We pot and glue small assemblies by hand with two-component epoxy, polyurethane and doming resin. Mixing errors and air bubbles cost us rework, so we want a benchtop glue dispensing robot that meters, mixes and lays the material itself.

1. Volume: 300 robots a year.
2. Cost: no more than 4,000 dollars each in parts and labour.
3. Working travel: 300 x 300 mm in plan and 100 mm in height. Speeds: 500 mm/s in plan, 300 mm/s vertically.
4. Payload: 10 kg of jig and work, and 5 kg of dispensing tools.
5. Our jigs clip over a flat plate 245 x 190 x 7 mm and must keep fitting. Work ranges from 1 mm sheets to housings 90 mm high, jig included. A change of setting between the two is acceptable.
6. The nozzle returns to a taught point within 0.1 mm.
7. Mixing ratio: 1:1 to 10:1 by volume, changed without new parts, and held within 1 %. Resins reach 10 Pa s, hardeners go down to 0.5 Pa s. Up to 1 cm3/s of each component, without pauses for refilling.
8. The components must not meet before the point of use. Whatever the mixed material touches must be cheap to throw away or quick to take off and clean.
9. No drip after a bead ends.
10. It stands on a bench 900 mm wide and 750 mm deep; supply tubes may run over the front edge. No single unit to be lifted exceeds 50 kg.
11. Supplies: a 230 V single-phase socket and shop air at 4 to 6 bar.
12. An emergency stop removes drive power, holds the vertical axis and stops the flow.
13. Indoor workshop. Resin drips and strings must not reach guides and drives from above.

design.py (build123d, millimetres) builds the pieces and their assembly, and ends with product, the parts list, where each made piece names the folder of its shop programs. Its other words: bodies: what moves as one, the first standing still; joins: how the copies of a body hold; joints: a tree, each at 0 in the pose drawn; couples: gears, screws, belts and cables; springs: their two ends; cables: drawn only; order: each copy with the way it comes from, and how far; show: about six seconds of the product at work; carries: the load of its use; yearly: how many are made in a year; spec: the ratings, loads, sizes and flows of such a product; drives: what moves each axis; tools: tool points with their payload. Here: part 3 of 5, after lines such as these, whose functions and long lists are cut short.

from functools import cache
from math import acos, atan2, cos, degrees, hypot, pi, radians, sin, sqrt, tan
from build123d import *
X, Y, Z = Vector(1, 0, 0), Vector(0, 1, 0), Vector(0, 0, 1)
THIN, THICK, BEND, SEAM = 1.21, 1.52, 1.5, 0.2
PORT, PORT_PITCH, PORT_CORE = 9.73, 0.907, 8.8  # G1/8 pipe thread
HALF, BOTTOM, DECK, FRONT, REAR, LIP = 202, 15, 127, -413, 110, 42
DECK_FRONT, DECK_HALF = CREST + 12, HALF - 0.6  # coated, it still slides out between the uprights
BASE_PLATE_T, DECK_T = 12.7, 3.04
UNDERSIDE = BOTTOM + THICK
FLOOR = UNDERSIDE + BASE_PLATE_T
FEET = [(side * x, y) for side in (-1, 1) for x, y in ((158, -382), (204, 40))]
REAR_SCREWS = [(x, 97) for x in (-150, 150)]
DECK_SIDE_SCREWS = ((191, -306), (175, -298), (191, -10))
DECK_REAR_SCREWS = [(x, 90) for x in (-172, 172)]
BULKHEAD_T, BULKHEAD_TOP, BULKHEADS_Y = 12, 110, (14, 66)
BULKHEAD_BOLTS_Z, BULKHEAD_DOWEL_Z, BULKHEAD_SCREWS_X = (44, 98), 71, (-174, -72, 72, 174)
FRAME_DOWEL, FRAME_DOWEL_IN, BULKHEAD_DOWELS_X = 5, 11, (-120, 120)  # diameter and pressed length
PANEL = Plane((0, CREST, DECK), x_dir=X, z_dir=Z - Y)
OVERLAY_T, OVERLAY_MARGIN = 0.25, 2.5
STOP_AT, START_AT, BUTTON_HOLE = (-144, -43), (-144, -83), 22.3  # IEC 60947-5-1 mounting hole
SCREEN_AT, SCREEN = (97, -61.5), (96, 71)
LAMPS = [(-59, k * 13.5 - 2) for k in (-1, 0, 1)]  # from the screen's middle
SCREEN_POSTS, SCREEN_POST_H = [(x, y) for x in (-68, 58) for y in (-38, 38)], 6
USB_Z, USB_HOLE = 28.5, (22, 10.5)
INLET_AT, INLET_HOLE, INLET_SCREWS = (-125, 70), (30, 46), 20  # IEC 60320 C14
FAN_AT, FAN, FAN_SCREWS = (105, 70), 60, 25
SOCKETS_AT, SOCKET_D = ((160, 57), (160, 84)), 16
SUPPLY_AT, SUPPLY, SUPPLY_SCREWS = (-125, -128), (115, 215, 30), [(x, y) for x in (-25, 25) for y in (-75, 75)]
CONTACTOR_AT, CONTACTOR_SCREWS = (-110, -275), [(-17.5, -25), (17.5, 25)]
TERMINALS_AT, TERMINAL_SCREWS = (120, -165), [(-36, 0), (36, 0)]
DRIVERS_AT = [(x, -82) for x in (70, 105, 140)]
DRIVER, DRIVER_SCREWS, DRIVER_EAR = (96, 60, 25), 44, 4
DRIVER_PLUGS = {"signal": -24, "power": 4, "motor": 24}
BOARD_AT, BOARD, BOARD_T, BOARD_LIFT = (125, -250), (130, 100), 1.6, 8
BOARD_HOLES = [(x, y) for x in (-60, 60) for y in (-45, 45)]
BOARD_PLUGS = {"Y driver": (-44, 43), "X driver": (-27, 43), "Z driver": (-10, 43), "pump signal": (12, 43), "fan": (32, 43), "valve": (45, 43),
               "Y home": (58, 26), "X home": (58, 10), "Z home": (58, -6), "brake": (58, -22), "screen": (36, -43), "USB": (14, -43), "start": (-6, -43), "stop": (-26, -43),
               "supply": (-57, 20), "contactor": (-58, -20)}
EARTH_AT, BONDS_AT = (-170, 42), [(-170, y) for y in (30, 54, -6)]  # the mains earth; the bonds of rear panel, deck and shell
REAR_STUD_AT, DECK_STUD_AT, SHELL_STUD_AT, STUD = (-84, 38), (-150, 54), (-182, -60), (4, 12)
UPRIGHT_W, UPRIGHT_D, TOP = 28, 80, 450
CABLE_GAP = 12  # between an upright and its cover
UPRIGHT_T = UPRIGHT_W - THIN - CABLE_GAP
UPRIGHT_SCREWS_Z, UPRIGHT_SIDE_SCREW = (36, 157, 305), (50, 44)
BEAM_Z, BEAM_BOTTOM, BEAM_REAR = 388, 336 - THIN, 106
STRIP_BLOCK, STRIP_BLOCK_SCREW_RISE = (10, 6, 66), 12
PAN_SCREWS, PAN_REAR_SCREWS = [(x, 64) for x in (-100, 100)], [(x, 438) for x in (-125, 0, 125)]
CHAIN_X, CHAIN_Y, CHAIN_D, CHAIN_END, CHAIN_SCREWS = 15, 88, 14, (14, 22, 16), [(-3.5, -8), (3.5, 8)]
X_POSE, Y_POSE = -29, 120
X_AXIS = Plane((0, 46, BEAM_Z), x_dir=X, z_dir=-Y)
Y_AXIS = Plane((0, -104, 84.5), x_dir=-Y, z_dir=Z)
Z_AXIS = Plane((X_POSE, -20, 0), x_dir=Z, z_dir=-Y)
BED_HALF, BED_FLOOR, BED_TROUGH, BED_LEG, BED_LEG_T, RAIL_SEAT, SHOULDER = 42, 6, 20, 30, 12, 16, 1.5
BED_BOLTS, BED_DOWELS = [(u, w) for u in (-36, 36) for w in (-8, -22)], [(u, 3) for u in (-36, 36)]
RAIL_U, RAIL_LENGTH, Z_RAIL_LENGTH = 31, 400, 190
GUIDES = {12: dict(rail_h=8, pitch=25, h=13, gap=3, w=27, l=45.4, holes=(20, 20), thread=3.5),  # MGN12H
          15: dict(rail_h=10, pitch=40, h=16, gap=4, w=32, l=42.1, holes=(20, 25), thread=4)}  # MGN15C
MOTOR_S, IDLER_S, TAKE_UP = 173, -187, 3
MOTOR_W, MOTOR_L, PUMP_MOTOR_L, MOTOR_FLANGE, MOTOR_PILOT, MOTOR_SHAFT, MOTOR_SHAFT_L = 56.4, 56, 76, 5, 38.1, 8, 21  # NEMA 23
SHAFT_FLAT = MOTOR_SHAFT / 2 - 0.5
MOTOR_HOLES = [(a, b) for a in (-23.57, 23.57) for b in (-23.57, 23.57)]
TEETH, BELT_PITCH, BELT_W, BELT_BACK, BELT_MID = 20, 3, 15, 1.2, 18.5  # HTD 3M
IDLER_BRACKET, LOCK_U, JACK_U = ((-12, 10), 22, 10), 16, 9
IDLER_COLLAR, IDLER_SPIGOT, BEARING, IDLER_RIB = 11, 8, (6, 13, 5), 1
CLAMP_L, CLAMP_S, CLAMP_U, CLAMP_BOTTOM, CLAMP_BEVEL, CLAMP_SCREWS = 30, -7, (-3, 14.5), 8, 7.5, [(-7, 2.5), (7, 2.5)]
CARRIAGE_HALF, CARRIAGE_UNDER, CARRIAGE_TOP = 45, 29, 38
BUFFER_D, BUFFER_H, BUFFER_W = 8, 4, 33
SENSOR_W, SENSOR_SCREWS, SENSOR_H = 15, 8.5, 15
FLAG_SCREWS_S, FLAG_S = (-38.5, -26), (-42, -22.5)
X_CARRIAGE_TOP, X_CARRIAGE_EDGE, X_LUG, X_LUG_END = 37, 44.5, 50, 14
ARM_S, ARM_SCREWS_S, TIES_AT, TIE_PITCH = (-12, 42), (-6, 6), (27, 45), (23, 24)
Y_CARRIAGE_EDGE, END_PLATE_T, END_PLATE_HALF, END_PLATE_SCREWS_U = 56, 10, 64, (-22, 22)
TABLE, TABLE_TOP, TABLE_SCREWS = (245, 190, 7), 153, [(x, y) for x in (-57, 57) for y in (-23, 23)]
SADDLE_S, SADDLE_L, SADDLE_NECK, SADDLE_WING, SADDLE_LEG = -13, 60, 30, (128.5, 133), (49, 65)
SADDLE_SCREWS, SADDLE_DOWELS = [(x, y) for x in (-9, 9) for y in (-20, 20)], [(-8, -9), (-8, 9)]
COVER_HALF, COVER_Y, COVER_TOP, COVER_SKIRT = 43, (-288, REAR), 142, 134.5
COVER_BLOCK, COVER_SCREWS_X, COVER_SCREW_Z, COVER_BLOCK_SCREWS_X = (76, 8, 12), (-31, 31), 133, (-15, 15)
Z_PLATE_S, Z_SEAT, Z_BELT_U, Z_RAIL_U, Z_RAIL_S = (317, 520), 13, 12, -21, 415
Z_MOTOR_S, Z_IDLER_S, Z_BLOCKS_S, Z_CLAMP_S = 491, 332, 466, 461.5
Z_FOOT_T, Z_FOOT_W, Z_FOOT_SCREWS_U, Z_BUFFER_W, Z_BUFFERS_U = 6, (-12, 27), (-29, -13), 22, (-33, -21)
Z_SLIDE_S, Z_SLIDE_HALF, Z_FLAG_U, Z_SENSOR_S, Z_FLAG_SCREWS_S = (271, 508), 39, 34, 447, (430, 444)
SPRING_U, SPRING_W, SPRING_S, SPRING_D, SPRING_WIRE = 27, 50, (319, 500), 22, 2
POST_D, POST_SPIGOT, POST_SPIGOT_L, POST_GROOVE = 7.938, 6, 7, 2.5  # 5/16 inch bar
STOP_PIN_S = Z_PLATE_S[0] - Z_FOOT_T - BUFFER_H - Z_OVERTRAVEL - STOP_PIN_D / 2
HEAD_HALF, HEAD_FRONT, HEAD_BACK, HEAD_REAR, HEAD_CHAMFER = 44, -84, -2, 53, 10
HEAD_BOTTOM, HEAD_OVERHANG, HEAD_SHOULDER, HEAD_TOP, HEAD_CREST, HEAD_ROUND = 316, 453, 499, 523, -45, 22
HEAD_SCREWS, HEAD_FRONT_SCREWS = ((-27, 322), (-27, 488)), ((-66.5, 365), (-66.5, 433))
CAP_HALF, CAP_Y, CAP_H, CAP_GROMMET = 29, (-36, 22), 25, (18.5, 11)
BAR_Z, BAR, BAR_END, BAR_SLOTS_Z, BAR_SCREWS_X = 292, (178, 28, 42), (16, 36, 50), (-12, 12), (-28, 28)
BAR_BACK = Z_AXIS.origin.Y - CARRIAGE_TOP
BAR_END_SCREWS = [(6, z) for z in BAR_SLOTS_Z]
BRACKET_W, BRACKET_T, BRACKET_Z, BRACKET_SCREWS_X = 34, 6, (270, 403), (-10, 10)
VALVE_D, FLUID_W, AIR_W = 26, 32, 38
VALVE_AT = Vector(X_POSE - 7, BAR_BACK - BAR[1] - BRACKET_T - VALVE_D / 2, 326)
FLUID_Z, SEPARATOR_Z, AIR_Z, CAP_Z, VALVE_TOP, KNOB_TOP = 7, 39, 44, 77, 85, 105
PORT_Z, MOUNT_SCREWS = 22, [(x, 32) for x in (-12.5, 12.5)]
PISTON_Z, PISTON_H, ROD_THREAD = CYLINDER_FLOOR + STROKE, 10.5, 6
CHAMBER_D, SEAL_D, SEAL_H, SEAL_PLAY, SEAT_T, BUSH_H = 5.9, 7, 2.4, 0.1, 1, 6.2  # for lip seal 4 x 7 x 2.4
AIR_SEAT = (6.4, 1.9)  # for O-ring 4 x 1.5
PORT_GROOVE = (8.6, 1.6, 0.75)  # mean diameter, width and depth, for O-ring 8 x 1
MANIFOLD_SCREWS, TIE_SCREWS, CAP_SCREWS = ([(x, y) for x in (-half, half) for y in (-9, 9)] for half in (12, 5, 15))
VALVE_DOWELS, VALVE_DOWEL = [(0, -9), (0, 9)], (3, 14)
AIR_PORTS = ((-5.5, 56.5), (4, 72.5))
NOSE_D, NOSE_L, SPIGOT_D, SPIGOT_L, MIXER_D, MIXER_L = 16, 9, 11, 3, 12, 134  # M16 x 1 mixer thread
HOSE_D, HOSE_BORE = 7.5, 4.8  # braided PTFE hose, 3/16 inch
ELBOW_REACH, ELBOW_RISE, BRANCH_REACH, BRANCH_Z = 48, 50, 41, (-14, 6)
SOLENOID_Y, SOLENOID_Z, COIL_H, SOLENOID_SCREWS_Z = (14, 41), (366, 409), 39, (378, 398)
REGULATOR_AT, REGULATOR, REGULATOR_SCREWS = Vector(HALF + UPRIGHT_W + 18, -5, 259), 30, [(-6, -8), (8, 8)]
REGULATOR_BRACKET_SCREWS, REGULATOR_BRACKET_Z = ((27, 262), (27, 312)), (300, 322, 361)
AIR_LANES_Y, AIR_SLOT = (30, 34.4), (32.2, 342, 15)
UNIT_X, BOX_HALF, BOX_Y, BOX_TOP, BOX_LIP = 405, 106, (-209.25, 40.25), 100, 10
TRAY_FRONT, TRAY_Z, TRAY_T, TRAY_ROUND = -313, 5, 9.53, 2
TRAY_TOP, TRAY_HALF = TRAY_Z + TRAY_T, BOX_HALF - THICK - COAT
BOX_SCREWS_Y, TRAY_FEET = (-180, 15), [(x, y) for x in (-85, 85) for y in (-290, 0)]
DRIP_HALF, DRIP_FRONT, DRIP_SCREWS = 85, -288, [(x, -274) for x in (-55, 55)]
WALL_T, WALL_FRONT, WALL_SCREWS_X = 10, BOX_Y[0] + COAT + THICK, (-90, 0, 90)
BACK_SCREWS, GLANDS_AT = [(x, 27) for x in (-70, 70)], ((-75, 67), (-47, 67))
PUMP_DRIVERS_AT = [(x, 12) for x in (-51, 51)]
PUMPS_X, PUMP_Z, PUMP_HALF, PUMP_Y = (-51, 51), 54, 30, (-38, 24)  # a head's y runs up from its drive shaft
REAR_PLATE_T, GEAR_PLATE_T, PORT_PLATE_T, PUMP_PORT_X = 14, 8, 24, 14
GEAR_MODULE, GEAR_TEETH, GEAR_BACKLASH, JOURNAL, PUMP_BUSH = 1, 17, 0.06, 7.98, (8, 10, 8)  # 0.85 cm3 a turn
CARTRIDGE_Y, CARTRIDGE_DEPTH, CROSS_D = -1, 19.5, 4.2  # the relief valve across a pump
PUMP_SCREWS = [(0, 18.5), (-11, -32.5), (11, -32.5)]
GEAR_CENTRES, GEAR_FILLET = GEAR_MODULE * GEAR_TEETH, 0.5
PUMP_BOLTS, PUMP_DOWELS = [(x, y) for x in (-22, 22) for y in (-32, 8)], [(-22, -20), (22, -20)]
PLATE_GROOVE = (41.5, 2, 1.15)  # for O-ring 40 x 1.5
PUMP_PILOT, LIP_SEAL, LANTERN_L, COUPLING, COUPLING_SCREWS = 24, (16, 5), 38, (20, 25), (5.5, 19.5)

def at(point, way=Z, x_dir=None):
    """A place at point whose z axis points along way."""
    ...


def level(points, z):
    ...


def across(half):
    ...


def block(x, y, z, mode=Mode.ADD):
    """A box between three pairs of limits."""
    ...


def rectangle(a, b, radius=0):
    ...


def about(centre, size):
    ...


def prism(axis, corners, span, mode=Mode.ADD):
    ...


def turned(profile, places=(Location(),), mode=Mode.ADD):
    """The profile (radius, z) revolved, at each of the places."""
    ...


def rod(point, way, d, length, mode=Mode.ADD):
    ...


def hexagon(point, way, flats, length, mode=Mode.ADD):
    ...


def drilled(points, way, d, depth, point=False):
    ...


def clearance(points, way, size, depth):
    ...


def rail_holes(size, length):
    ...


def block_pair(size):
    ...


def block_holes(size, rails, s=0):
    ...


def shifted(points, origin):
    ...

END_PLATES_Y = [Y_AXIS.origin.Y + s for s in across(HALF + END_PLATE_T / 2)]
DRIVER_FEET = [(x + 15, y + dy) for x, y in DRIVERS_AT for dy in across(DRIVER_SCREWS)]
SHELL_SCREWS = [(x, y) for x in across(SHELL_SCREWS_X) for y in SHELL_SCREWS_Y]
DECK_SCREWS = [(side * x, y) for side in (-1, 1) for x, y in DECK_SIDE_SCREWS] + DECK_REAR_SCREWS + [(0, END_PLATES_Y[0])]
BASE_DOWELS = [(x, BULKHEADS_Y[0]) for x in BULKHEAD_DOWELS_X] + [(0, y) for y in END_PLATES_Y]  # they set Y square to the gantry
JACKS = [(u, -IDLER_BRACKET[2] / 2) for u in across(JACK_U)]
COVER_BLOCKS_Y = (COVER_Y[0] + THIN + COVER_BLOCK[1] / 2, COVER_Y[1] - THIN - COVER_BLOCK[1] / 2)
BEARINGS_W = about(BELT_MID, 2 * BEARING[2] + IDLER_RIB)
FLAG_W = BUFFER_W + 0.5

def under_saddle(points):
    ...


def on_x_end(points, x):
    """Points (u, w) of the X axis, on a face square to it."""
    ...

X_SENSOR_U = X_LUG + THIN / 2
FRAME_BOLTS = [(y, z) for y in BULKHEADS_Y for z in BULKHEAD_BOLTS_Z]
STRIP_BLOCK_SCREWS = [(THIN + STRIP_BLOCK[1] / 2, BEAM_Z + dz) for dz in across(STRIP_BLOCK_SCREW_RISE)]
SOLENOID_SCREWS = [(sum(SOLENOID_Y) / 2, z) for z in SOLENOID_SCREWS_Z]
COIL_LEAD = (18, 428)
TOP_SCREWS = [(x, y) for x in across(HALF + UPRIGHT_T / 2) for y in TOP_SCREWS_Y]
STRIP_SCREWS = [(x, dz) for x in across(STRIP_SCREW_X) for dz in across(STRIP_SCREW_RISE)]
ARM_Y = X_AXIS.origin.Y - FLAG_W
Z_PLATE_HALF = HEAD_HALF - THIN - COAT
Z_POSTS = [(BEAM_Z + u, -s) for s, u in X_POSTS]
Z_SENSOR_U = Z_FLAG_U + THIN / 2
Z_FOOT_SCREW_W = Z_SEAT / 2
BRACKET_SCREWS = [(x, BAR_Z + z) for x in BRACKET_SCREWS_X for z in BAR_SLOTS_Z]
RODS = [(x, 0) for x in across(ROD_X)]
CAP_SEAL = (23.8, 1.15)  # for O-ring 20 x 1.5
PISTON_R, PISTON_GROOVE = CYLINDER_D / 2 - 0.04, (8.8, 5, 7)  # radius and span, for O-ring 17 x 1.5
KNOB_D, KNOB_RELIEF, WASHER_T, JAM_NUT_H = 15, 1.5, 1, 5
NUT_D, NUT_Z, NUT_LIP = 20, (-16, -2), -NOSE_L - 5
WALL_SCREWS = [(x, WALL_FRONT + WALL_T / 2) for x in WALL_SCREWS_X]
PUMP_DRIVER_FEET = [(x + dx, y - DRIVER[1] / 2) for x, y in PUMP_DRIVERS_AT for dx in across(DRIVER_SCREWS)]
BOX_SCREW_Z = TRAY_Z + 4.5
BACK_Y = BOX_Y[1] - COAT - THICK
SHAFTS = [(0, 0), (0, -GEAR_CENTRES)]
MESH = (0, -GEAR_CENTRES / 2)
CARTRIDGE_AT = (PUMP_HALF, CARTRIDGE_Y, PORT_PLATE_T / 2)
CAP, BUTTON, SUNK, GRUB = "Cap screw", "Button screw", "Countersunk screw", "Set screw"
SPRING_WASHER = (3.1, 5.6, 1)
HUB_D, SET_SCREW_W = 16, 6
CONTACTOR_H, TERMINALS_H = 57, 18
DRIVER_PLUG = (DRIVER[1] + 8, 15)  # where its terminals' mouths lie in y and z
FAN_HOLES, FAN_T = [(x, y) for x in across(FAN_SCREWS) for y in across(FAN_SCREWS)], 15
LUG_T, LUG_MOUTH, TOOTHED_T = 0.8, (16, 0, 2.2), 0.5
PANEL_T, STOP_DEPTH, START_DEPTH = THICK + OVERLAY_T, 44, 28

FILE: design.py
@cache
def make_stop_button():
    with BuildPart() as button:
        turned([(0, -14), (11, -14), (11, 0), (14.5, 0), (14.5, 6), (11, 7), (11, 13), (17, 14), (17, 22, 3), (8, 24, 20), (0, 24)])
    return button.part


@cache
def make_stop_contacts():
    """Its ring nut clamps the button to the panel."""
    with BuildPart() as contacts:
        rod((0, 0, -PANEL_T), -Z, 30, 14)
        block(across(15), across(15), (-STOP_DEPTH, -PANEL_T - 14))
        drilled([(0, 0, -PANEL_T)], -Z, 22, 13)
    return contacts.part


@cache
def make_start_button():
    with BuildPart() as button:
        turned([(0, -START_DEPTH), (11, -START_DEPTH), (11, 0), (12.5, 0), (12.5, 2), (11, 4), (9.5, 4), (9.5, -2), (0, -2)])
    return button.part


@cache
def make_start_cap():
    with BuildPart() as cap:
        turned([(0, -2), (9.45, -2), (9.45, 5, 1), (0, 5)])
    return cap.part


SCREEN_DEPTH = 16


@cache
def make_screen():
    """Glass and three status lamps come through the panel; its board lies on four posts."""
    xs, ys = zip(*SCREEN_POSTS)
    with BuildPart() as screen:
        prism("z", rectangle(across(SCREEN[0] / 2), across(SCREEN[1] / 2), 1), (-THICK - 0.2, OVERLAY_T))
        block(across(SCREEN[0] / 2 + 4), across(SCREEN[1] / 2 + 4), (-SCREEN_POST_H, -THICK - 0.2))
        block((min(xs) - 4, max(xs) + 4), (min(ys) - 4, max(ys) + 4), (-SCREEN_POST_H - 1.6, -SCREEN_POST_H))
        block(across(42), across(28), (-SCREEN_DEPTH, -SCREEN_POST_H))
        for x, y in LAMPS:
            rod((x, y, -SCREEN_POST_H), Z, 2.6, SCREEN_POST_H + OVERLAY_T)
        clearance(level(SCREEN_POSTS, -SCREEN_POST_H), -Z, 3, 1.6)
    return screen.part


USB_DEPTH = 24


@cache
def make_usb_socket():
    """USB type A; two spring arms snap behind the panel."""
    x, y = USB_HOLE[0] / 2 - 0.1, USB_HOLE[1] / 2 - 0.1
    with BuildPart() as socket:
        prism("z", rectangle(across(x + 3), across(y + 1.5), 1), (0, 1.5))
        block(across(x - 2.5), across(y), (-USB_DEPTH, 0))
        block(across(x), across(y), (-0.8, 0))
        for side in (-1, 1):
            prism("y", [(side * a, b) for a, b in ((x - 2.5, -16), (x, -15), (x, -7), (x + 0.6, -THICK - 0.8), (x + 0.6, -THICK - 0.05), (x - 1, -THICK - 0.05), (x - 1, -13), (x - 2.5, -14))], across(2.5))
        block(across(6.6), across(2.9), (-9, 1.5), Mode.SUBTRACT)
        block(across(5.5), (0.3, 2.1), (-9, 0.5))
    return socket.part


# ---------------------------------------------------------------- bought air and fluid parts

SOLENOID_W, SOLENOID_INLET = 22, (SOLENOID_Y[0] - 7, SOLENOID_Z[0] + 6)


@cache
def make_solenoid_valve():
    """Five ports, two positions; x out from the upright's cover."""
    y, z = SOLENOID_INLET
    with BuildPart() as valve:
        prism("z", rectangle((0, SOLENOID_W), SOLENOID_Y, 2), SOLENOID_Z)
        rod((SOLENOID_W / 2, SOLENOID_Y[0], z), -Y, 9, 7)
        rod((SOLENOID_W / 2, y, z + 4.5), -Z, 9.2, 14)
        rod((SOLENOID_W / 2, sum(SOLENOID_Y) / 2, SOLENOID_Z[1]), Z, 9, COIL_H - 4)
        clearance([(0, y, z) for y, z in SOLENOID_SCREWS], X, 3, SOLENOID_W)
    return valve.part


@cache
def make_solenoid_coil():
    with BuildPart() as coil:
        prism("z", rectangle((2, SOLENOID_W + 5), SOLENOID_Y, 3), (SOLENOID_Z[1], SOLENOID_Z[1] + COIL_H))
        drilled([(SOLENOID_W / 2, sum(SOLENOID_Y) / 2, SOLENOID_Z[1])], Z, 9, COIL_H - 4)
    return coil.part


SHUT_OFF_H, OUTLET_H = 12, 22


@cache
def make_regulator():
    """The knob points to +x, the inlet down."""
    half = REGULATOR / 2
    with BuildPart() as regulator:
        prism("x", rectangle(across(half), across(half), 4), across(half))
        turned([(0, half), (11, half), (11, half + 6), (16, half + 6), (17, half + 22), (15, half + 30, 3), (0, half + 30)], [at((0, 0, 0), X)])
        with Locations(at((half + 20, 0, 0), X)), PolarLocations(17.5, 12):
            Cylinder(2, 24, mode=Mode.SUBTRACT)
        rod((0, 0, -half), -Z, 12, 6)
        drilled([(0, 0, -half - 6)], Z, 6, 14)
        drilled([(0, 0, half)], -Z, PORT, 7)
        drilled([(x, half, z) for x, z in REGULATOR_SCREWS], -Y, 3, 6)
    return regulator.part


@cache
def make_shut_off():
    with BuildPart() as valve:
        turned([(2, -6), (PORT / 2, -6), (PORT / 2, 0), (12, 0), (12, SHUT_OFF_H, 2), (PORT / 2, SHUT_OFF_H), (PORT / 2, SHUT_OFF_H - 7), (2, SHUT_OFF_H - 7)])
    return valve.part


@cache
def make_air_outlet():
    with BuildPart() as fitting:
        turned([(2, -6), (PORT / 2, -6), (PORT / 2, 0), (7, 0), (6.5, 8), (4.5, OUTLET_H), (2, OUTLET_H)])
    return fitting.part


AIR_ELBOW = (9, 13)  # reach and rise


@cache
def make_air_elbow():
    reach, rise = AIR_ELBOW
    with BuildPart() as elbow:
        rod((0, 0, -3.5), Z, 5, 3.5)
        hexagon((0, 0, 0), Z, 8, 3)
        rod((0, 0, 0), Z, 7.6, reach)
        rod((-4.5, 0, reach), X, 9, rise + 4.5)
        drilled([(0, 0, -3.5)], Z, 2.4, reach + 3.5)
        drilled([(rise, 0, reach)], -X, 4, rise + 2)
    return elbow.part


def port_end(flats, height):
    """A G1/8 spud below z = 0, under its hexagon; it is set with thread sealant."""
    rod((0, 0, 0), -Z, PORT, 5.5)
    hexagon((0, 0, 0), Z, flats, height)


TWIN = HOSE_D / 2 + 0.5


@cache
def make_twin_elbow():
    """Swivel elbow that takes the feed and the return hose side by side; x is up."""
    with BuildPart() as elbow:
        port_end(12, 9)
        hexagon((0, 0, 13), Z, 13, 10)
        with BuildLine(Plane.XZ):
            FilletPolyline((0, 0), (0, ELBOW_REACH), (ELBOW_RISE - 24, ELBOW_REACH), radius=12)
        with BuildSketch():
            Circle(5)
            Circle(2.5, mode=Mode.SUBTRACT)
        sweep()
        with BuildSketch(Plane.YZ.offset(ELBOW_RISE - 24)):
            with Locations((0, ELBOW_REACH)):
                SlotCenterToCenter(2 * TWIN, 10.4)
        extrude(amount=24)
        drilled([(0, 0, -5.5)], Z, HOSE_BORE, 30)
        drilled([(ELBOW_RISE, y, ELBOW_REACH) for y in across(TWIN)], -X, HOSE_BORE, 21)
        block((ELBOW_RISE - 24, ELBOW_RISE - 19), across(TWIN), about(ELBOW_REACH, 4), Mode.SUBTRACT)
    return elbow.part


BRANCH_TAIL = 20


@cache
def make_twin_branch():
    """Swivel branch with two hose elbows, one above the other, turned to the rear; x is up."""
    with BuildPart() as branch:
        port_end(12, 6)
        prism("z", rectangle((BRANCH_Z[0] - 7, BRANCH_Z[1] + 7), across(7), 5), (6, 17))
        for x in BRANCH_Z:
            rod((x, 0, 17), Z, 9, BRANCH_REACH - 17)
            hexagon((x, 0, 20), Z, 14, 10)
            rod((x, 6, BRANCH_REACH), -Y, 11, BRANCH_TAIL + 6)
            drilled([(x, 0, 9)], Z, HOSE_BORE - 0.2, BRANCH_REACH - 9)
            drilled([(x, -BRANCH_TAIL, BRANCH_REACH)], Y, HOSE_BORE, BRANCH_TAIL + 3)
        drilled([(0, 0, -5.5)], Z, HOSE_BORE - 0.2, 17)
        drilled([(BRANCH_Z[0] - 3, 0, 11.5)], X, HOSE_BORE + 0.4, BRANCH_Z[1] - BRANCH_Z[0] + 6)
    return branch.part


HOSE_END_H, SUPPLY_END_H = 30, 13


@cache
def make_hose_end(bleed=False):
    """A valve cartridge in a hexagon body, under the hose's crimped ferrule; the return's has a spindle at +x, and a bleed screw on the hose's side of it."""
    with BuildPart() as end:
        port_end(14, 9)
        turned([(0, 9), (5.5, 9), (5.5, 17), (4.6, 19), (4.6, HOSE_END_H), (0, HOSE_END_H)])
        if bleed:
            hexagon((0, 0, 4.5), X, 5.5, 12)
            hexagon((0, 0, 13.5), X, 4, 9)
            rod((0, 0, 13.5), X, 3, 12)
        drilled([(0, 0, -5.5)], Z, HOSE_BORE, HOSE_END_H + 5.5)
    return end.part


@cache
def make_supply_fitting():
    with BuildPart() as fitting:
        port_end(14, 6)
        rod((0, 0, 6), Z, 13, SUPPLY_END_H - 6)
        drilled([(0, 0, -5.5)], Z, 5, SUPPLY_END_H + 5.5)
    return fitting.part


@cache
def make_relief_valve():
    # Its nose seats on the step of the cross drilling
    with BuildPart() as valve:
        turned([(0, -CARTRIDGE_DEPTH), (3, -CARTRIDGE_DEPTH), (3, 1 - CARTRIDGE_DEPTH), (2.3, 1.5 - CARTRIDGE_DEPTH), (2.3, -5.5), (PORT / 2, -5.5), (PORT / 2, 0.5), (0, 0.5)])
        hexagon((0, 0, 0.5), Z, 12, 7)
    return valve.part


GAUGE_D, GAUGE_H = 11, 12


@cache
def make_pressure_sensor():
    # Flush diaphragm; its lead leaves toward -x
    with BuildPart() as sensor:
        port_end(12, 4)
        rod((0, 0, 0), Z, GAUGE_D, GAUGE_H)
    return sensor.part

@cache
def make_mixer():
    """Disposable static mixer: a bell over the spigot, a row of crossed elements, a tapered tip."""
    r, bore, bell, cone = MIXER_D / 2, MIXER_D / 2 - 1.2, SPIGOT_D / 2 + 0.05, 18 - MIXER_L
    with BuildPart() as mixer:
        turned([(bell, -NOSE_L), (7.3, -NOSE_L), (7.3, NUT_LIP), (r, NUT_LIP), (r, cone), (1.2, -MIXER_L), (0.6, -MIXER_L), (bore, cone), (bore, NUT_LIP), (bell, NUT_LIP + 1)])
        for k in range(10):
            with Locations(Location((0, 0, cone + 6 + 9.5 * k), (0, 0, 90 * k + 90))):
                Box(2 * bore + 1, 0.8, 9)
    return mixer.part


# ---------------------------------------------------------------- where each copy stands, in the order of assembly

# The valve rods, and the screws in drives, carriages and couplings, are set with medium thread locker.
PLACES, BODIES, JOINS = {}, {}, []


def put(piece, places, way=None, body="frame", travel=40, join=None, **how):
    """One step: sets copies of a piece, which come from way (their own z, if none is given); join is (copy, kind)."""
    places = places if isinstance(places, list) else [places]
    known = PLACES.setdefault(piece, [])
    names = [f"{piece}-{len(known) + k + 1}" for k in range(len(places))]
    known += places
    BODIES.setdefault(body, []).extend(names)
    if join:
        JOINS.extend([name, *join] for name in names)
    if how:
        return {"put": names, **how}
    return {"put": names, "from": [round(v, 6) for v in way or places[0].z_axis.direction], "travel": travel}


def last(piece):
    return f"{piece}-{len(PLACES[piece])}"


def together(*steps):
    """The parts of one bought unit go in at once."""
    return {**steps[0], "put": [name for step in steps for name in step["put"]]}


def group(name, steps, way, travel):
    """Built aside, then put in as one."""
    return [{"group": name, "steps": steps}, {"put": ["@" + name], "from": [round(v, 6) for v in way], "travel": travel}]


def spots(points, way, frame=Location()):
    return [frame * at(p, way) for p in points]


def screws(kind, size, length, points, way, frame=Location(), body="frame"):
    """Screws whose heads bear at the points and look along way."""
    return put(f"{kind} M{size}x{length}", spots(points, way, frame), body=body, travel=length + 5)


def clinch_nuts(points, way, sheet, frame=Location(), body="frame"):
    return put("Clinch nut", spots(points, way, frame), body=body, travel=5, join=(sheet, "press"))


def guide_steps(name, frame, size, length, s, rails, seat, blocks_s, body, carriage):
    rail, height = f"{name} rail", seat + GUIDES[size]["rail_h"] - 4.5
    return [put(rail, [frame * Pos(s, u, seat) for u in rails], body=body),
            screws(CAP, 3, {12: 10, 15: 12}[size], [(s + ds, u, height) for u in rails for ds in rail_holes(size, length)], Z, frame, body),
            *[put(f"{name} guide block", [frame * Pos(blocks_s + ds, u, seat) for u in rails], frame.x_axis.direction, carriage, length) for ds in block_pair(size)]]


def dowel_steps(places, piece):
    """The frame's dowels, pressed into a piece whose face is at the places."""
    return put("Dowel 5x20", [place * Pos(0, 0, -FRAME_DOWEL_IN) for place in places], join=(last(piece), "press"))


def bed_steps(piece, frame):
    return [put(piece, frame), *[dowel_steps(spots([(side * HALF, u, w) for u, w in BED_DOWELS], X * side, frame), piece) for side in (-1, 1)]]


def drive_steps(name, frame, motor, idler, body, turn=0, brake=False):
    """Motor with pulley, and idler bracket with post, from behind the bed; the idler wheel from the front."""
    out, rotor, wheel = frame.z_axis.direction, f"{name} rotor", f"{name} idler"
    m, i = frame * Pos(*motor) * Rot(Z=turn), frame * Pos(*idler)
    bearing = lambda w, way: together(put("Bearing outer ring", i * Pos(0, 0, w), way, wheel, join=(last("Idler wheel"), "press")), put("Bearing inner ring", i * Pos(0, 0, w), body=body))
    unit = ([put("Brake motor", m, body=body), put("Brake", m * Pos(0, 0, -MOTOR_L), body=body), put("Brake rotor", m, body=rotor)] if brake else
            [put("Axis motor", m, body=body), put("Axis rotor", m, body=rotor)])
    return [*group(f"{name} motor", [together(*unit),
                                     put("Pulley", m, body=rotor),
                                     screws(GRUB, 4, 4, [(SHAFT_FLAT + 4, 0, SET_SCREW_W)], X, m, rotor)], -out, 40),
            screws(CAP, 4, 12, level(MOTOR_HOLES, -MOTOR_FLANGE), -Z, m, body),
            *group(f"{name} tensioner", [put("Idler bracket", i, body=body), put("Idler post", i, body=body, join=(last("Idler bracket"), "press"))], -out, 30),
            screws(BUTTON, 4, 16, [(0, u, BED_FLOOR) for u in across(LOCK_U)], Z, i, body),
            *group(f"{name} idler wheel", [put("Idler wheel", i * Pos(0, 0, BELT_MID), body=wheel),
                                           bearing(BEARINGS_W[0], -out), put("Bearing spacer", i * Pos(0, 0, BELT_MID - IDLER_RIB / 2), body=body), bearing(BELT_MID + IDLER_RIB / 2, out)], out, 30),
            put("Washer M3", i * Pos(0, 0, BEARINGS_W[1]), body=body),
            screws(BUTTON, 3, 6, [(0, 0, BEARINGS_W[1] + 0.5)], Z, i, body)]


def belt_steps(belt, frame, motor, idler, clamp_s, body, carriage):
    return [put("Belt clamp", frame * Pos(clamp_s, motor[1]), body=carriage),
            put(belt, frame * Pos((motor[0] + idler[0]) / 2, motor[1]), body=body, in_place="threaded")]


def flag_steps(piece, place, holes_s, body):
    return [put(piece, place, -place.z_axis.direction, body, 10), screws(BUTTON, 3, 6, [(s, FLAG_W, 0) for s in holes_s], -Z, place, body)]


def sensor_steps(place, body="frame"):
    return [put("Home sensor", place, body=body, travel=20), screws(BUTTON, 3, 8, [(x, 0, 3) for x in across(SENSOR_SCREWS)], Z, place, body)]


def earth_steps(places):
    return [put("Toothed washer", places, travel=12), put("Earth lug", [place * Pos(0, 0, TOOTHED_T) for place in places], travel=12)]


EARTH_STUDS = {"Rear panel-1": (at((REAR_STUD_AT[0], REAR, REAR_STUD_AT[1]), -Y, -X), THICK), "Deck-1": (at((*DECK_STUD_AT, DECK), -Z, X), DECK_T),
               "Left side panel-1": (at((*SHELL_STUD_AT, DECK - DECK_T), -Z, Y), THICK)}


def stud_steps(sheet):
    """A flush stud, masked from the powder coat, with its lug."""
    place, thickness = EARTH_STUDS[sheet]
    return [put("Earth stud", place, -place.z_axis.direction, travel=15, join=(sheet, "press")), *earth_steps([place * Pos(0, 0, thickness)]),
            put("Nut M4", place * Pos(0, 0, thickness + TOOTHED_T + LUG_T), travel=12)]


def base_steps():
    drivers = [at((x, y, FLOOR), X, Y) for x, y in DRIVERS_AT]
    board_holes = shifted(BOARD_HOLES, BOARD_AT)
    return [put("Base plate", Pos(0, 0, UNDERSIDE)),
            put("Foot", [Pos(x, y, UNDERSIDE) for x, y in FEET], -Z),
            dowel_steps(spots(level(BASE_DOWELS, FLOOR), Z), "Base plate"),
            *[step for y in BULKHEADS_Y for step in (put("Bulkhead", Pos(0, y, 0)), *[dowel_steps([at((side * HALF, y, BULKHEAD_DOWEL_Z), X * side)], "Bulkhead") for side in (-1, 1)])],
            screws(CAP, 5, 20, [(x, y, UNDERSIDE) for x in BULKHEAD_SCREWS_X for y in BULKHEADS_Y], -Z),
            put("Power supply", Pos(*SUPPLY_AT, FLOOR)),
            screws(CAP, 4, 16, level(shifted(SUPPLY_SCREWS, SUPPLY_AT), UNDERSIDE), -Z),  # short, to stay clear of the live parts inside
            put("Contactor", Pos(*CONTACTOR_AT, FLOOR)),
            screws(CAP, 4, 12, level(shifted(CONTACTOR_SCREWS, CONTACTOR_AT), FLOOR + 4), Z),
            put("Terminal strip", Pos(*TERMINALS_AT, FLOOR)),
            screws(CAP, 3, 12, level(shifted(TERMINAL_SCREWS, TERMINALS_AT), FLOOR + 6), Z),
            put("Stepper driver", drivers, Z),
            screws(CAP, 3, 10, level(DRIVER_FEET, FLOOR + DRIVER_EAR), Z),
            put("Spacer M3x8", spots(level(board_holes, FLOOR), Z)),
            put("Motion board", Pos(*BOARD_AT, FLOOR + BOARD_LIFT)),
            screws(BUTTON, 3, 6, level(board_holes, FLOOR + BOARD_LIFT + BOARD_T), Z),
            *earth_steps([Pos(x, y, FLOOR) for x, y in (EARTH_AT, *BONDS_AT)]),
            screws(BUTTON, 4, 8, level([EARTH_AT, *BONDS_AT], FLOOR + TOOTHED_T + LUG_T), Z)]


def y_axis_steps():
    frame, motor, idler = Y_AXIS.location, (MOTOR_S, 0), (IDLER_S, 0)
    carriage = frame * Pos(Y_POSE, 0, 0)
    ends = [frame * at((side * HALF, 0, 0), X * side, Y * side) for side in (1, -1)]
    steps = [*bed_steps("Y bed", frame),
             *guide_steps("Y", frame, 15, RAIL_LENGTH, 0, across(RAIL_U), RAIL_SEAT, Y_POSE, "frame", "table"),
             *drive_steps("Y", frame, motor, idler, "frame"),
             *belt_steps("Long belt", frame, motor, idler, Y_POSE + CLAMP_S, "frame", "table"),
             put("Y carriage", carriage, body="table"),
             screws(CAP, 3, 6, level(block_holes(15, across(RAIL_U)), CARRIAGE_TOP - 3.2), Z, carriage, "table"),
             screws(CAP, 3, 12, level(shifted(CLAMP_SCREWS, (CLAMP_S, 0)), CARRIAGE_TOP - 3.2), Z, carriage, "table"),
             put("Dowel 4x14", spots(level(under_saddle(SADDLE_DOWELS), CARRIAGE_TOP - 8), Z, carriage), body="table", join=("Y carriage-1", "press")),
             *flag_steps("Home flag", carriage * at((0, Y_CARRIAGE_EDGE + THIN, CARRIAGE_TOP - 3 - FLAG_W), -Y, X), FLAG_SCREWS_S, "table")]
    for k, end in enumerate(ends):
        fittings = [put("Y end plate", end), put("End buffer", end * at((0, BUFFER_W, 0), -Z))]
        if k:
            fittings += sensor_steps(frame * at((-HALF, Y_CARRIAGE_EDGE + THIN / 2, SENSOR_W), X, Z))
        steps += [*group(f"Y end {k + 1}", fittings, end.z_axis.direction, 30), screws(CAP, 6, 16, level(BED_BOLTS, END_PLATE_T - 6.2), Z, end)]
    steps.append(screws(CAP, 3, 16, level(JACKS, END_PLATE_T - 3.5), Z, ends[1]))
    return [*group("Y axis", steps, Z, 110), screws(CAP, 5, 20, [(x, y, UNDERSIDE) for x in END_PLATE_SCREWS_U for y in END_PLATES_Y], -Z)]


def shell_steps():
    panel, out, under = PANEL.location, PANEL.z_dir, DECK - DECK_T - THICK
    stop, start = (panel * Pos(*spot, OVERLAY_T) for spot in (STOP_AT, START_AT))
    screen, back = panel * Pos(*SCREEN_AT), lambda x, z: at((x, REAR, z), Y, -X)
    front = [put("Front panel", Location(), -Y),  # corner seams, TIG welded and ground flush
             put("Left side panel", Location(), Y, join=("Front panel-1", "weld")),
             put("Right side panel", Location(), Y, join=("Front panel-1", "weld")),
             clinch_nuts([(-x, y, under) for x, y in DECK_SIDE_SCREWS], -Z, "Left side panel-1"),
             clinch_nuts(level(DECK_SIDE_SCREWS, under), -Z, "Right side panel-1"),
             *stud_steps("Left side panel-1"),
             put("Screen post", spots(level(SCREEN_POSTS, 0), -Z, screen), out, travel=10, join=("Front panel-1", "press")),
             put("Overlay", panel, join=("Front panel-1", "glue")),
             put("Touch screen", screen, -out, travel=15),
             screws(BUTTON, 3, 6, level(SCREEN_POSTS, -SCREEN_POST_H - 1.6), -Z, screen),
             put("Stop button", stop), put("Stop contacts", stop, -out, travel=15),
             together(put("Start button", start), put("Start cap", start)), put("Start nut", start * at((0, 0, -PANEL_T), -Z), travel=30),
             put("USB socket", at((0, FRONT, USB_Z), -Y, X), join=("Front panel-1", "snap"))]
    rear = [put("Rear panel", Location(), Y),
            clinch_nuts(level(DECK_REAR_SCREWS, under), -Z, "Rear panel-1"),
            clinch_nuts([(x, 0, -THICK) for x in across(INLET_SCREWS)], -Z, "Rear panel-1", back(*INLET_AT)),
            put("Mains inlet", back(*INLET_AT), travel=50),
            screws(BUTTON, 3, 6, [(x, 0, 2) for x in across(INLET_SCREWS)], Z, back(*INLET_AT)),
            *stud_steps("Rear panel-1"),
            put("Fan", back(*FAN_AT) * at((0, 0, -THICK), -Z)),
            screws(BUTTON, 4, 20, level(FAN_HOLES, 0), Z, back(*FAN_AT)),
            put("Nut M4", spots(level(FAN_HOLES, -THICK - FAN_T), -Z, back(*FAN_AT)), travel=10),
            put("Link socket", [back(*spot) for spot in SOCKETS_AT]),
            put("Link socket nut", [back(*spot) * at((0, 0, -THICK), -Z) for spot in SOCKETS_AT])]
    return [*group("shell", front, -Y, 420), screws(BUTTON, 4, 8, level(SHELL_SCREWS, BOTTOM), -Z),
            *group("rear panel", rear, Y, 60), screws(BUTTON, 4, 8, level(REAR_SCREWS, BOTTOM), -Z),
            put("Link plug", [back(*spot) for spot in SOCKETS_AT])]


TABLE_Y = Y_AXIS.origin.Y - Y_POSE - SADDLE_S


def table_steps():
    saddle = Pos(0, TABLE_Y, 0)
    return [{"group": "deck", "steps": [put("Deck", Pos(0, 0, DECK - DECK_T)), *stud_steps("Deck-1")]},
            {"put": ["@deck"], "path": [[0, 0, 25], [0, DECK_FRONT - REAR, 0]]},  # slides in between the uprights once all leads are plugged in
            screws(BUTTON, 3, 6, level(DECK_SCREWS, DECK), Z),
            put("Saddle", saddle, body="table"),
            screws(CAP, 4, 16, level(SADDLE_SCREWS, SADDLE_WING[1]), Z, saddle, "table"),
            put("Cover block", [Pos(0, y, DECK) for y in COVER_BLOCKS_Y]),
            screws(CAP, 3, 12, [(x, y, DECK + COVER_BLOCK[2] - 3) for x in COVER_BLOCK_SCREWS_X for y in COVER_BLOCKS_Y], Z),
            put("Cover strip", Location()),
            *[screws(BUTTON, 3, 8, [(x, y, COVER_SCREW_Z) for x in COVER_SCREWS_X], way) for y, way in zip(COVER_Y, (-Y, Y))],
            put("Table", Pos(0, TABLE_Y, TABLE_TOP), body="table"),
            screws(SUNK, 5, 16, level(TABLE_SCREWS, TABLE_TOP - 0.1), Z, saddle, "table")]


def gantry_steps():
    frame, motor, idler, outer = X_AXIS.location, (MOTOR_S, 0), (IDLER_S, 0), HALF + UPRIGHT_T
    carriage, uprights = frame * Pos(X_POSE, 0, 0), {}
    for side in (-1, 1):
        face = lambda points: [(side * outer, y, z) for y, z in points]
        upright = [put("Upright", Pos(min(side * HALF, side * outer), 0, 0)),
                   put("Strip block", Pos(side * (HALF - STRIP_BLOCK[0] / 2), THIN + STRIP_BLOCK[1] / 2, BEAM_Z), X * -side),
                   screws(CAP, 3, 25, face(STRIP_BLOCK_SCREWS), X * side),
                   put("End buffer", frame * at((side * HALF, 0, BUFFER_W), X * -side)),
                   put("Spacer M3x12", spots(face([UPRIGHT_SIDE_SCREW]), X * side))]
        if side < 0:
            upright += sensor_steps(frame * at((-HALF, X_SENSOR_U, SENSOR_W), X, Z))
        uprights[side] = [*group(f"upright {side}", upright, X * side, 30), screws(CAP, 6, 25, face(FRAME_BOLTS), X * side)]
    arm = Pos(X_POSE, 0, BEAM_Z + X_LUG)
    beam = [*bed_steps("Beam", frame),
            *guide_steps("X", frame, 12, RAIL_LENGTH, 0, across(RAIL_U), RAIL_SEAT, X_POSE, "frame", "carriage"),
            *drive_steps("X", frame, motor, idler, "frame"),
            *belt_steps("Long belt", frame, motor, idler, X_POSE + CLAMP_S, "frame", "carriage"),
            put("X carriage", carriage, body="carriage"),
            put("Spring washer", spots(level(block_holes(12, across(RAIL_U)), X_CARRIAGE_TOP), Z, carriage), body="carriage", travel=5),
            screws(CAP, 3, 12, level(block_holes(12, across(RAIL_U)), X_CARRIAGE_TOP + SPRING_WASHER[2]), Z, carriage, "carriage"),
            screws(CAP, 3, 16, level(shifted(CLAMP_SCREWS, (CLAMP_S, 0)), X_CARRIAGE_TOP), Z, carriage, "carriage"),
            *flag_steps("Home flag", carriage * at((0, X_LUG + THIN, 0), -Y, X), FLAG_SCREWS_S, "carriage"),
            put("Cable arm", arm, body="carriage"),
            screws(BUTTON, 3, 6, [(s, ARM_Y, THICK) for s in ARM_SCREWS_S], Z, arm, "carriage"),
            put("Chain end", arm * at((CHAIN_X, CHAIN_Y, 0), -Z, X), Y, "carriage"),
            screws(BUTTON, 3, 5, [(CHAIN_X + x, CHAIN_Y - y, THICK) for x, y in CHAIN_SCREWS], Z, arm, "carriage"),
            put("Spacer M4x10", spots(level(PAN_SCREWS, BEAM_Z - BED_HALF), -Z))]
    pan = [put("Beam pan", Location()),
           clinch_nuts([(x, BEAM_REAR - 2 * THIN, z) for x, z in PAN_REAR_SCREWS], -Y, "Beam pan-1"),
           put("Chain end", Pos(CHAIN_X, CHAIN_Y, BEAM_BOTTOM + THIN)),
           screws(BUTTON, 3, 5, level(shifted(CHAIN_SCREWS, (CHAIN_X, CHAIN_Y)), BEAM_BOTTOM), -Z)]
    return [*uprights[-1], *group("X axis", beam, X, 30), screws(CAP, 6, 25, on_x_end(BED_BOLTS, -outer), -X),
            *uprights[1], screws(CAP, 6, 25, on_x_end(BED_BOLTS, outer), X),
            screws(CAP, 3, 25, on_x_end(JACKS, -outer), -X),
            *group("beam pan", pan, -Z, 120),
            screws(BUTTON, 4, 6, level(PAN_SCREWS, BEAM_BOTTOM), -Z),
            put("Beam strip", at((0, THIN, BEAM_Z), -Y, X)),
            screws(BUTTON, 3, 6, [(x, 0, BEAM_Z + z) for x, z in STRIP_SCREWS], -Y)]


def gantry_cover_steps():
    outer, right = HALF + UPRIGHT_W, Pos(HALF, 0, 0)
    wall, regulator = Pos(outer, 0, 0), Pos(REGULATOR_AT)
    air_set = [put("Right upright cover", right),
               clinch_nuts([(outer - THIN, y, z) for y, z in SOLENOID_SCREWS + list(REGULATOR_BRACKET_SCREWS)], -X, "Right upright cover-1"),
               put("Small grommet", at((outer, *COIL_LEAD), X), join=("Right upright cover-1", "snap")),
               put("Large grommet", at((outer, *AIR_SLOT[:2]), X), join=("Right upright cover-1", "snap")),
               together(put("Solenoid valve", wall, X), put("Solenoid coil", wall)),
               screws(CAP, 3, 25, [(outer + SOLENOID_W, y, z) for y, z in SOLENOID_SCREWS], X),
               put("Regulator bracket", wall, X),
               screws(BUTTON, 3, 5, [(outer + THICK, y, z) for y, z in REGULATOR_BRACKET_SCREWS], X),
               put("Regulator", regulator, -Y),
               screws(BUTTON, 3, 6, [(x, REGULATOR / 2 + THICK, z) for x, z in REGULATOR_SCREWS], Y, regulator),
               put("Shut-off valve", regulator * Pos(0, 0, REGULATOR / 2), travel=10),
               put("Air outlet", regulator * Pos(0, 0, REGULATOR / 2 + SHUT_OFF_H), travel=10)]
    return [put("Left upright cover", Pos(-HALF, 0, 0), -X), *group("air set", air_set, X, 40),
            *[screws(BUTTON, 3, 6, [(x, y, z) for x in across(HALF + UPRIGHT_T / 2) for z in UPRIGHT_SCREWS_Z], way) for y, way in ((0, -Y), (UPRIGHT_D, Y))],
            *[screws(BUTTON, 3, 6, [(side * outer, *UPRIGHT_SIDE_SCREW)], X * side) for side in (-1, 1)],
            put("Beam top", Location()),
            screws(BUTTON, 3, 6, level(TOP_SCREWS, TOP), Z),
            screws(BUTTON, 3, 5, [(x, BEAM_REAR, z) for x, z in PAN_REAR_SCREWS], Y)]


def z_axis_steps():
    frame, motor, idler = Z_AXIS.location, (Z_MOTOR_S, Z_BELT_U), (Z_IDLER_S, Z_BELT_U)
    foot = frame * at((Z_PLATE_S[0], 0, 0), X, Y)
    plate = [put("Z plate", frame, body="carriage"),
             *drive_steps("Z", frame, motor, idler, "carriage", turn=90, brake=True),
             put("Upper spring post", frame * Pos(SPRING_S[1], SPRING_U, Z_SEAT), body="carriage", join=("Z plate-1", "press")),
             *sensor_steps(frame * Pos(Z_SENSOR_S, Z_SENSOR_U, Z_SEAT), "carriage"),
             *group("Z foot", [put("Z foot", foot, body="carriage"),
                               put("Buffer", foot * Pos(Z_BUFFERS_U[0], Z_BUFFER_W, 0), body="carriage"),
                               put("Buffer", foot * at((Z_BUFFERS_U[1], Z_BUFFER_W, -Z_FOOT_T), -Z), body="carriage")], -Z, 20),
             screws(CAP, 4, 12, [(u, Z_FOOT_SCREW_W, -Z_FOOT_T) for u in Z_FOOT_SCREWS_U], -Z, foot, "carriage"),
             screws(CAP, 3, 16, [(Z_BELT_U + u, w, -Z_FOOT_T) for u, w in JACKS], -Z, foot, "carriage")]
    steps = [*group("Z plate", plate, -Y, 80),
             screws(SUNK, 4, 12, [(s, u, BED_FLOOR - 0.1) for s, u in Z_POSTS if u > 0], Z, frame, "carriage"),
             screws(SUNK, 4, 20, [(s, u, Z_SEAT - 0.1) for s, u in Z_POSTS if u < 0], Z, frame, "carriage"),
             *guide_steps("Z", frame, 15, Z_RAIL_LENGTH, Z_RAIL_S, [Z_RAIL_U], Z_SEAT, Z_BLOCKS_S, "carriage", "slide"),
             *belt_steps("Short belt", frame, motor, idler, Z_CLAMP_S, "carriage", "slide")]
    slide = [put("Z slide", frame, body="slide"),
             put("Lower spring post", frame * Pos(SPRING_S[0], SPRING_U, CARRIAGE_TOP), body="slide", join=("Z slide-1", "press")),
             put("Dowel 6x20", frame * Pos(STOP_PIN_S, Z_BUFFERS_U[1], CARRIAGE_TOP - 20), body="slide", join=("Z slide-1", "press")),
             *flag_steps("Z flag", frame * at((0, Z_FLAG_U + THIN, 0), -Y, X), Z_FLAG_SCREWS_S, "slide")]
    return [*steps, *group("Z slide", slide, -Y, 40),
            screws(CAP, 3, 8, level(block_holes(15, [Z_RAIL_U], Z_BLOCKS_S), CARRIAGE_TOP - 4.2), Z, frame, "slide"),
            screws(CAP, 3, 12, level(shifted(CLAMP_SCREWS, (Z_CLAMP_S, Z_BELT_U)), CARRIAGE_TOP - 4.2), Z, frame, "slide"),
            put("Z spring", frame * at((SPRING_S[0] + POST_D / 2, SPRING_U, SPRING_W), X), -Y, "carriage")]


def head_cover_steps():
    head = Pos(X_POSE, 0, 0)
    shell = [put("Head lid", head, body="carriage"),  # corner seams, TIG welded and ground flush
             put("Head side", [head * at((x, 0, 0), X, Y) for x in (-HEAD_HALF, HEAD_HALF - THIN)], -Z, "carriage", join=("Head lid-1", "weld")),
             put("Head cap", head * Pos(0, 0, HEAD_TOP), body="carriage", join=("Head lid-1", "weld")),
             put("Cap grommet", head * at((CAP_GROMMET[0], CAP_Y[0], HEAD_TOP + CAP_GROMMET[1]), -Y), body="carriage", join=("Head cap-1", "snap"))]
    front = [put("Head front", head, body="carriage"),
             *[clinch_nuts([(side * (Z_PLATE_HALF - THIN), y, z) for y, z in HEAD_FRONT_SCREWS], X * -side, "Head front-1", head, "carriage") for side in (-1, 1)]]
    return [*group("head shell", shell, Z, 220),
            *[screws(BUTTON, 3, 8, [(side * HEAD_HALF, y, z) for y, z in HEAD_SCREWS], X * side, head, "carriage") for side in (-1, 1)],
            {"group": "head front", "steps": front}, {"put": ["@head front"], "path": [[0, 0, -10], [0, -50, 0]]},
            *[screws(BUTTON, 3, 5, [(side * HEAD_HALF, y, z) for y, z in HEAD_FRONT_SCREWS], X * side, head, "carriage") for side in (-1, 1)]]


def valve_steps():
    valve, bar = Pos(VALVE_AT), Pos(X_POSE, BAR_BACK - BAR[1] / 2, BAR_Z)
    bracket = at((VALVE_AT.X, BAR_BACK - BAR[1], 0), -Y, X)
    on = lambda piece, z=0, way=Z, body="slide", **how: put(piece, valve * Pos(0, 0, z), way, body, **how)
    pair = lambda piece, z, way, body="slide", **how: put(piece, [valve * Pos(x, y, z) for x, y in RODS], way, body, **how)
    ends = [bar * at((side * BAR[0] / 2, 0, 0), X * side, Z * -side) for side in (-1, 1)]
    tool_bar = [put("Tool bar", bar, -Y, "slide"),
                screws(CAP, 5, 30, [(x, 5.2 - BAR[1] / 2, 0) for x in BAR_SCREWS_X], -Y, bar, "slide"),
                put("T-nut", [bracket * Pos(0, BAR_Z + z, -2) for z in BAR_SLOTS_Z], -X, "slide", 110),
                *[step for end in ends for step in (put("Bar end", end, body="slide"), screws(CAP, 4, 20, [(z, y, BAR_END[0] - 4.2) for y, z in BAR_END_SCREWS], Z, end, "slide"))],
                put("Valve bracket", bracket, body="slide"),
                screws(SUNK, 4, 12, level(BRACKET_SCREWS, BRACKET_T - 0.1), Z, bracket, "slide")]
    dowels = [valve * Pos(x, y, (SEPARATOR_Z + AIR_Z - VALVE_DOWEL[1]) / 2) for x, y in VALVE_DOWELS]
    steps = [on("Fluid body"), put("Rod seal", spots(level(RODS, SEPARATOR_Z - BUSH_H), -Z, valve), Z, "slide"), pair("Rod bush", SEPARATOR_Z - BUSH_H, Z),
             *group("separator", [on("Separator"), put("Dowel 3x14", dowels, body="slide", join=("Separator-1", "press"))], Z, 20),
             *group("air body", [on("Air body"), pair("Air ring", AIR_Z + AIR_SEAT[1] / 2, -Z)], Z, 20),
             screws(CAP, 3, 40, level(TIE_SCREWS, FLUID_Z + 3.2), -Z, valve, "slide"),
             *group("piston", [on("Piston", PISTON_Z, body="piston"), on("Piston ring", PISTON_Z + sum(PISTON_GROOVE[1:]) / 2, body="piston"), pair("Valve rod", 0, -Z, "piston")], Z, 80),
             pair("Rod seal", FLUID_Z + SEAT_T, -Z), pair("Seat washer", FLUID_Z, -Z),
             *group("manifold", [on("Manifold"), pair("Port ring", FLUID_Z - PORT_GROOVE[2] / 2, Z)], -Z, 20),
             screws(CAP, 3, 10, level(MANIFOLD_SCREWS, 3.2), -Z, valve, "slide"),
             on("Cap ring", CAP_Z - CAP_SEAL[1] / 2), on("Air cap"),
             screws(CAP, 3, 10, level(CAP_SCREWS, VALVE_TOP - 3.2), Z, valve, "slide"),
             *group("adjuster", [on("Stroke screw"), on("Jam nut", VALVE_TOP + WASHER_T, -Z), on("Sealing washer", VALVE_TOP, -Z)], Z, 20),
             put("Air elbow", [valve * at((AIR_W / 2, y, z), X, Z) for y, z in AIR_PORTS], body="slide"),
             put("Twin elbow", valve * at((-FLUID_W / 2, 0, PORT_Z), -X, Z), body="slide"),
             put("Twin branch", valve * at((FLUID_W / 2, 0, PORT_Z), X, Z), body="slide")]
    return [*tool_bar, *group("valve", steps, -Y, 40),
            screws(CAP, 3, 30, [(x, -VALVE_D / 2, z) for x, z in MOUNT_SCREWS], -Y, valve, "slide"),
            *group("mixer", [on("Static mixer"), on("Mixer nut", way=-Z, travel=130)], -Z, 25)]


def pump_frame(x):
    """On the wall's face and the drive shaft, z toward the front."""
    return at((UNIT_X + x, WALL_FRONT, PUMP_Z), -Y, X)


def pump_steps(name, x):
    """Both heads are alike; the motors' sockets face outward."""
    frame, outer, drive = pump_frame(x), 1 if x > 0 else -1, f"{name} drive"
    gears, ports = frame * Pos(0, 0, REAR_PLATE_T), frame * Pos(0, 0, REAR_PLATE_T + GEAR_PLATE_T)
    motor, coupling = frame * Pos(0, 0, -WALL_T - LANTERN_L), frame * Pos(0, 0, -WALL_T - 3 - COUPLING[1])
    set_screw = lambda z: screws(GRUB, 4, 6, [(0, SHAFT_FLAT + 6, z)], Y, coupling, drive)
    top = lambda side: ports * at((side * PUMP_PORT_X, PUMP_Y[1], PORT_PLATE_T / 2), Y, -Z)
    face = lambda side: ports * Pos(side * PUMP_PORT_X, -GEAR_CENTRES / 2, PORT_PLATE_T)
    head = [put("Pump rear plate", frame),
            put("Pump bush", spots(level(SHAFTS, -PUMP_BUSH[2] - GEAR_FILLET), Z, gears), join=(last("Pump rear plate"), "press")),
            put("Shaft seal", frame * Pos(0, 0, -2), Y, join=(last("Pump rear plate"), "press")),
            put("Plate ring", gears * Pos(*MESH, -PLATE_GROOVE[2] / 2)),
            put("Pump gear plate", gears),
            put("Dowel 4x20", spots(level(PUMP_DOWELS, -6), Z, gears), join=(last("Pump gear plate"), "press")),
            put("Drive gear", gears * Rot(Z=-90), body=drive, travel=60),
            put("Driven gear", gears * Pos(*SHAFTS[1]) * Rot(Z=-90), body=f"{name} driven"),
            *group(f"{name} port plate", [put("Pump port plate", ports), put("Pump bush", spots(level(SHAFTS, GEAR_FILLET), Z, ports), Y, join=(last("Pump port plate"), "press")),
                                           put("Plate ring", ports * Pos(*MESH, PLATE_GROOVE[2] / 2), Y), put("Relief valve", ports * at(CARTRIDGE_AT, X))], -Y, 20),
            screws(CAP, 4, 25, level(PUMP_SCREWS, 4.2), -Z, frame)]
    return [*group(f"{name} head", head, -Y, 40),
            screws(CAP, 5, 50, level(PUMP_BOLTS, PORT_PLATE_T - 5.2), Z, ports),
            put("Return valve", top(1)), put("Feed valve", top(-1)), put("Supply fitting", face(1)), put("Pressure sensor", face(-1)),
            put("Lantern", frame * Pos(0, 0, -WALL_T), Y),
            *group(f"{name} motor", [together(put("Pump motor", motor * Rot(Z=90 + 90 * outer)), put("Pump rotor", motor * Rot(Z=90), body=drive)),
                                     put("Coupling", coupling, body=drive), set_screw(COUPLING_SCREWS[0])], Y, 40),
            screws(CAP, 4, 50, level(MOTOR_HOLES, -MOTOR_FLANGE), -Z, motor),
            set_screw(COUPLING_SCREWS[1])]

def pump_unit_steps():
    unit = Pos(UNIT_X, 0, 0)
    glands = [unit * at((x, BACK_Y, z), Y) for x, z in GLANDS_AT]
    return group("pump unit", [
        put("Pump tray", unit),
        put("Tray foot", [unit * Pos(x, y, TRAY_Z) for x, y in TRAY_FEET], -Z, join=("Pump tray-1", "glue")),
        put("Pump wall", unit * at((0, WALL_FRONT, 0), -Y, X), Z),
        screws(BUTTON, 5, 16, level(WALL_SCREWS, TRAY_Z), -Z, unit),
        put("Drip plate", unit * Pos(0, 0, TRAY_TOP)),
        *pump_steps("pump A", PUMPS_X[0]), *pump_steps("pump B", PUMPS_X[1]),
        screws(BUTTON, 3, 6, level(DRIP_SCREWS, TRAY_TOP + THIN), Z, unit),
        put("Stepper driver", [unit * Pos(x, y, TRAY_TOP) * Rot(Z=180) for x, y in PUMP_DRIVERS_AT]),
        screws(CAP, 3, 10, level(PUMP_DRIVER_FEET, TRAY_TOP + DRIVER_EAR), Z, unit),
        put("Pump back", unit),
        screws(BUTTON, 4, 8, level(BACK_SCREWS, TRAY_TOP + THICK), Z, unit),
        put("Gland", glands), put("Gland nut", [place * at((0, 0, -THICK), -Z) for place in glands], travel=10),
        put("Pump cover", unit, travel=110),
        *[screws(BUTTON, 3, 6, [(side * BOX_HALF, y, BOX_SCREW_Z) for y in BOX_SCREWS_Y], X * side, unit) for side in (-1, 1)]], X, 60)


ORDER = [*base_steps(), *y_axis_steps(), *shell_steps(), *gantry_steps(), *gantry_cover_steps(), *z_axis_steps(), *head_cover_steps(), *table_steps(), *valve_steps(), *pump_unit_steps()]


# ---------------------------------------------------------------- cables, hoses and air lines

def cable(d, finish, *course, radius=None):
    """A run through corner points, bent to 3.5 diameters; a body's name in the course says what carries the points after it."""
    body, corners = "frame", []
    for item in course:
        if isinstance(item, str):
            body = item
        else:
            corners.append((body, Vector(item)))
    ways = [(b[1] - a[1]).normalized() for a, b in zip(corners, corners[1:])]
    through = [(*corners[0], ways[0])]
    for (body, corner), before, after in zip(corners[1:], ways, ways[1:]):
        back = (radius or 3.5 * d) * tan(radians(before.get_angle(after)) / 2)
        through += [(body, corner - before * back, before), (body, corner + after * back, after)]
    through.append((*corners[-1], ways[-1]))
    apart = [p for p, q in zip(through, through[1:]) if (q[1] - p[1]).dot(p[2]) > 0.3] + through[-1:]
    return {"d": d, "finish": finish, "through": [[body, [round(v, 2) for v in point], [round(v, 4) for v in way]] for body, point, way in apart]}


def plug(name):
    x, y = BOARD_PLUGS[name]
    return Vector(BOARD_AT[0] + x, BOARD_AT[1] + y, FLOOR + BOARD_LIFT + BOARD_T)


def driver_plug(axis, name):
    x, y = DRIVERS_AT["YXZ".index(axis)]
    return Vector(x + DRIVER_PLUG[1], y + DRIVER_PLUGS[name], FLOOR + DRIVER_PLUG[0])


def pump_plug(k, name):
    x, y = PUMP_DRIVERS_AT[k]
    return Vector(UNIT_X + x - DRIVER_PLUGS[name], y - DRIVER_PLUG[0], TRAY_TOP + DRIVER_PLUG[1])


def terminal(k, row):
    return Vector(TERMINALS_AT[0] + 11.7 * (k - 2), TERMINALS_AT[1] + 5 * row, FLOOR + TERMINALS_H - 6)


def lug_mouth(seat):
    return (seat * Pos(LUG_MOUTH) * Pos(0, 0, TOOTHED_T)).position


def rise(point, z):
    return Vector(point.X, point.Y, z)


def hop(a, b, z, *between):
    """Up from a, across at height z and down to b."""
    return (a, rise(a, z), *[(x, y, z) for x, y in between], rise(b, z), b)


def behind_panel(spot, depth, z):
    """Out of the back of a panel part, and on to height z."""
    start = PANEL.from_local_coords((*spot, -depth))
    return start, start - PANEL.z_dir * (start.Z - z) * sqrt(2)


LOOM_Z, GAP_X, PAN_Z = 116, HALF + UPRIGHT_T + CABLE_GAP / 2, 340
CHAIN_LOW, CHAIN_HIGH = BEAM_BOTTOM + THIN + CHAIN_END[2] / 2, BEAM_Z + X_LUG - CHAIN_END[2] / 2
CHAIN_R, CHAIN_TURN, SLOT_Z, HEAD_GAP_Y = (CHAIN_HIGH - CHAIN_LOW) / 2, 39, 435.5, -16
LANES = {"brake": 19, "X home": 22.5, "Z home": 26, "X motor": 39, "Z motor": 44.2}


def climb(start, lane, *between):
    """From the base up the right upright and into the beam."""
    y = LANES[lane]
    return (start, rise(start, LOOM_Z), *[(x, y, LOOM_Z) for x, y in between], (between[-1][0] if between else start.X, y, LOOM_Z), (GAP_X, y, LOOM_Z), (GAP_X, y, PAN_Z))


def joined(*runs):
    return {**runs[0], "through": [point for run in runs for point in run["through"]]}
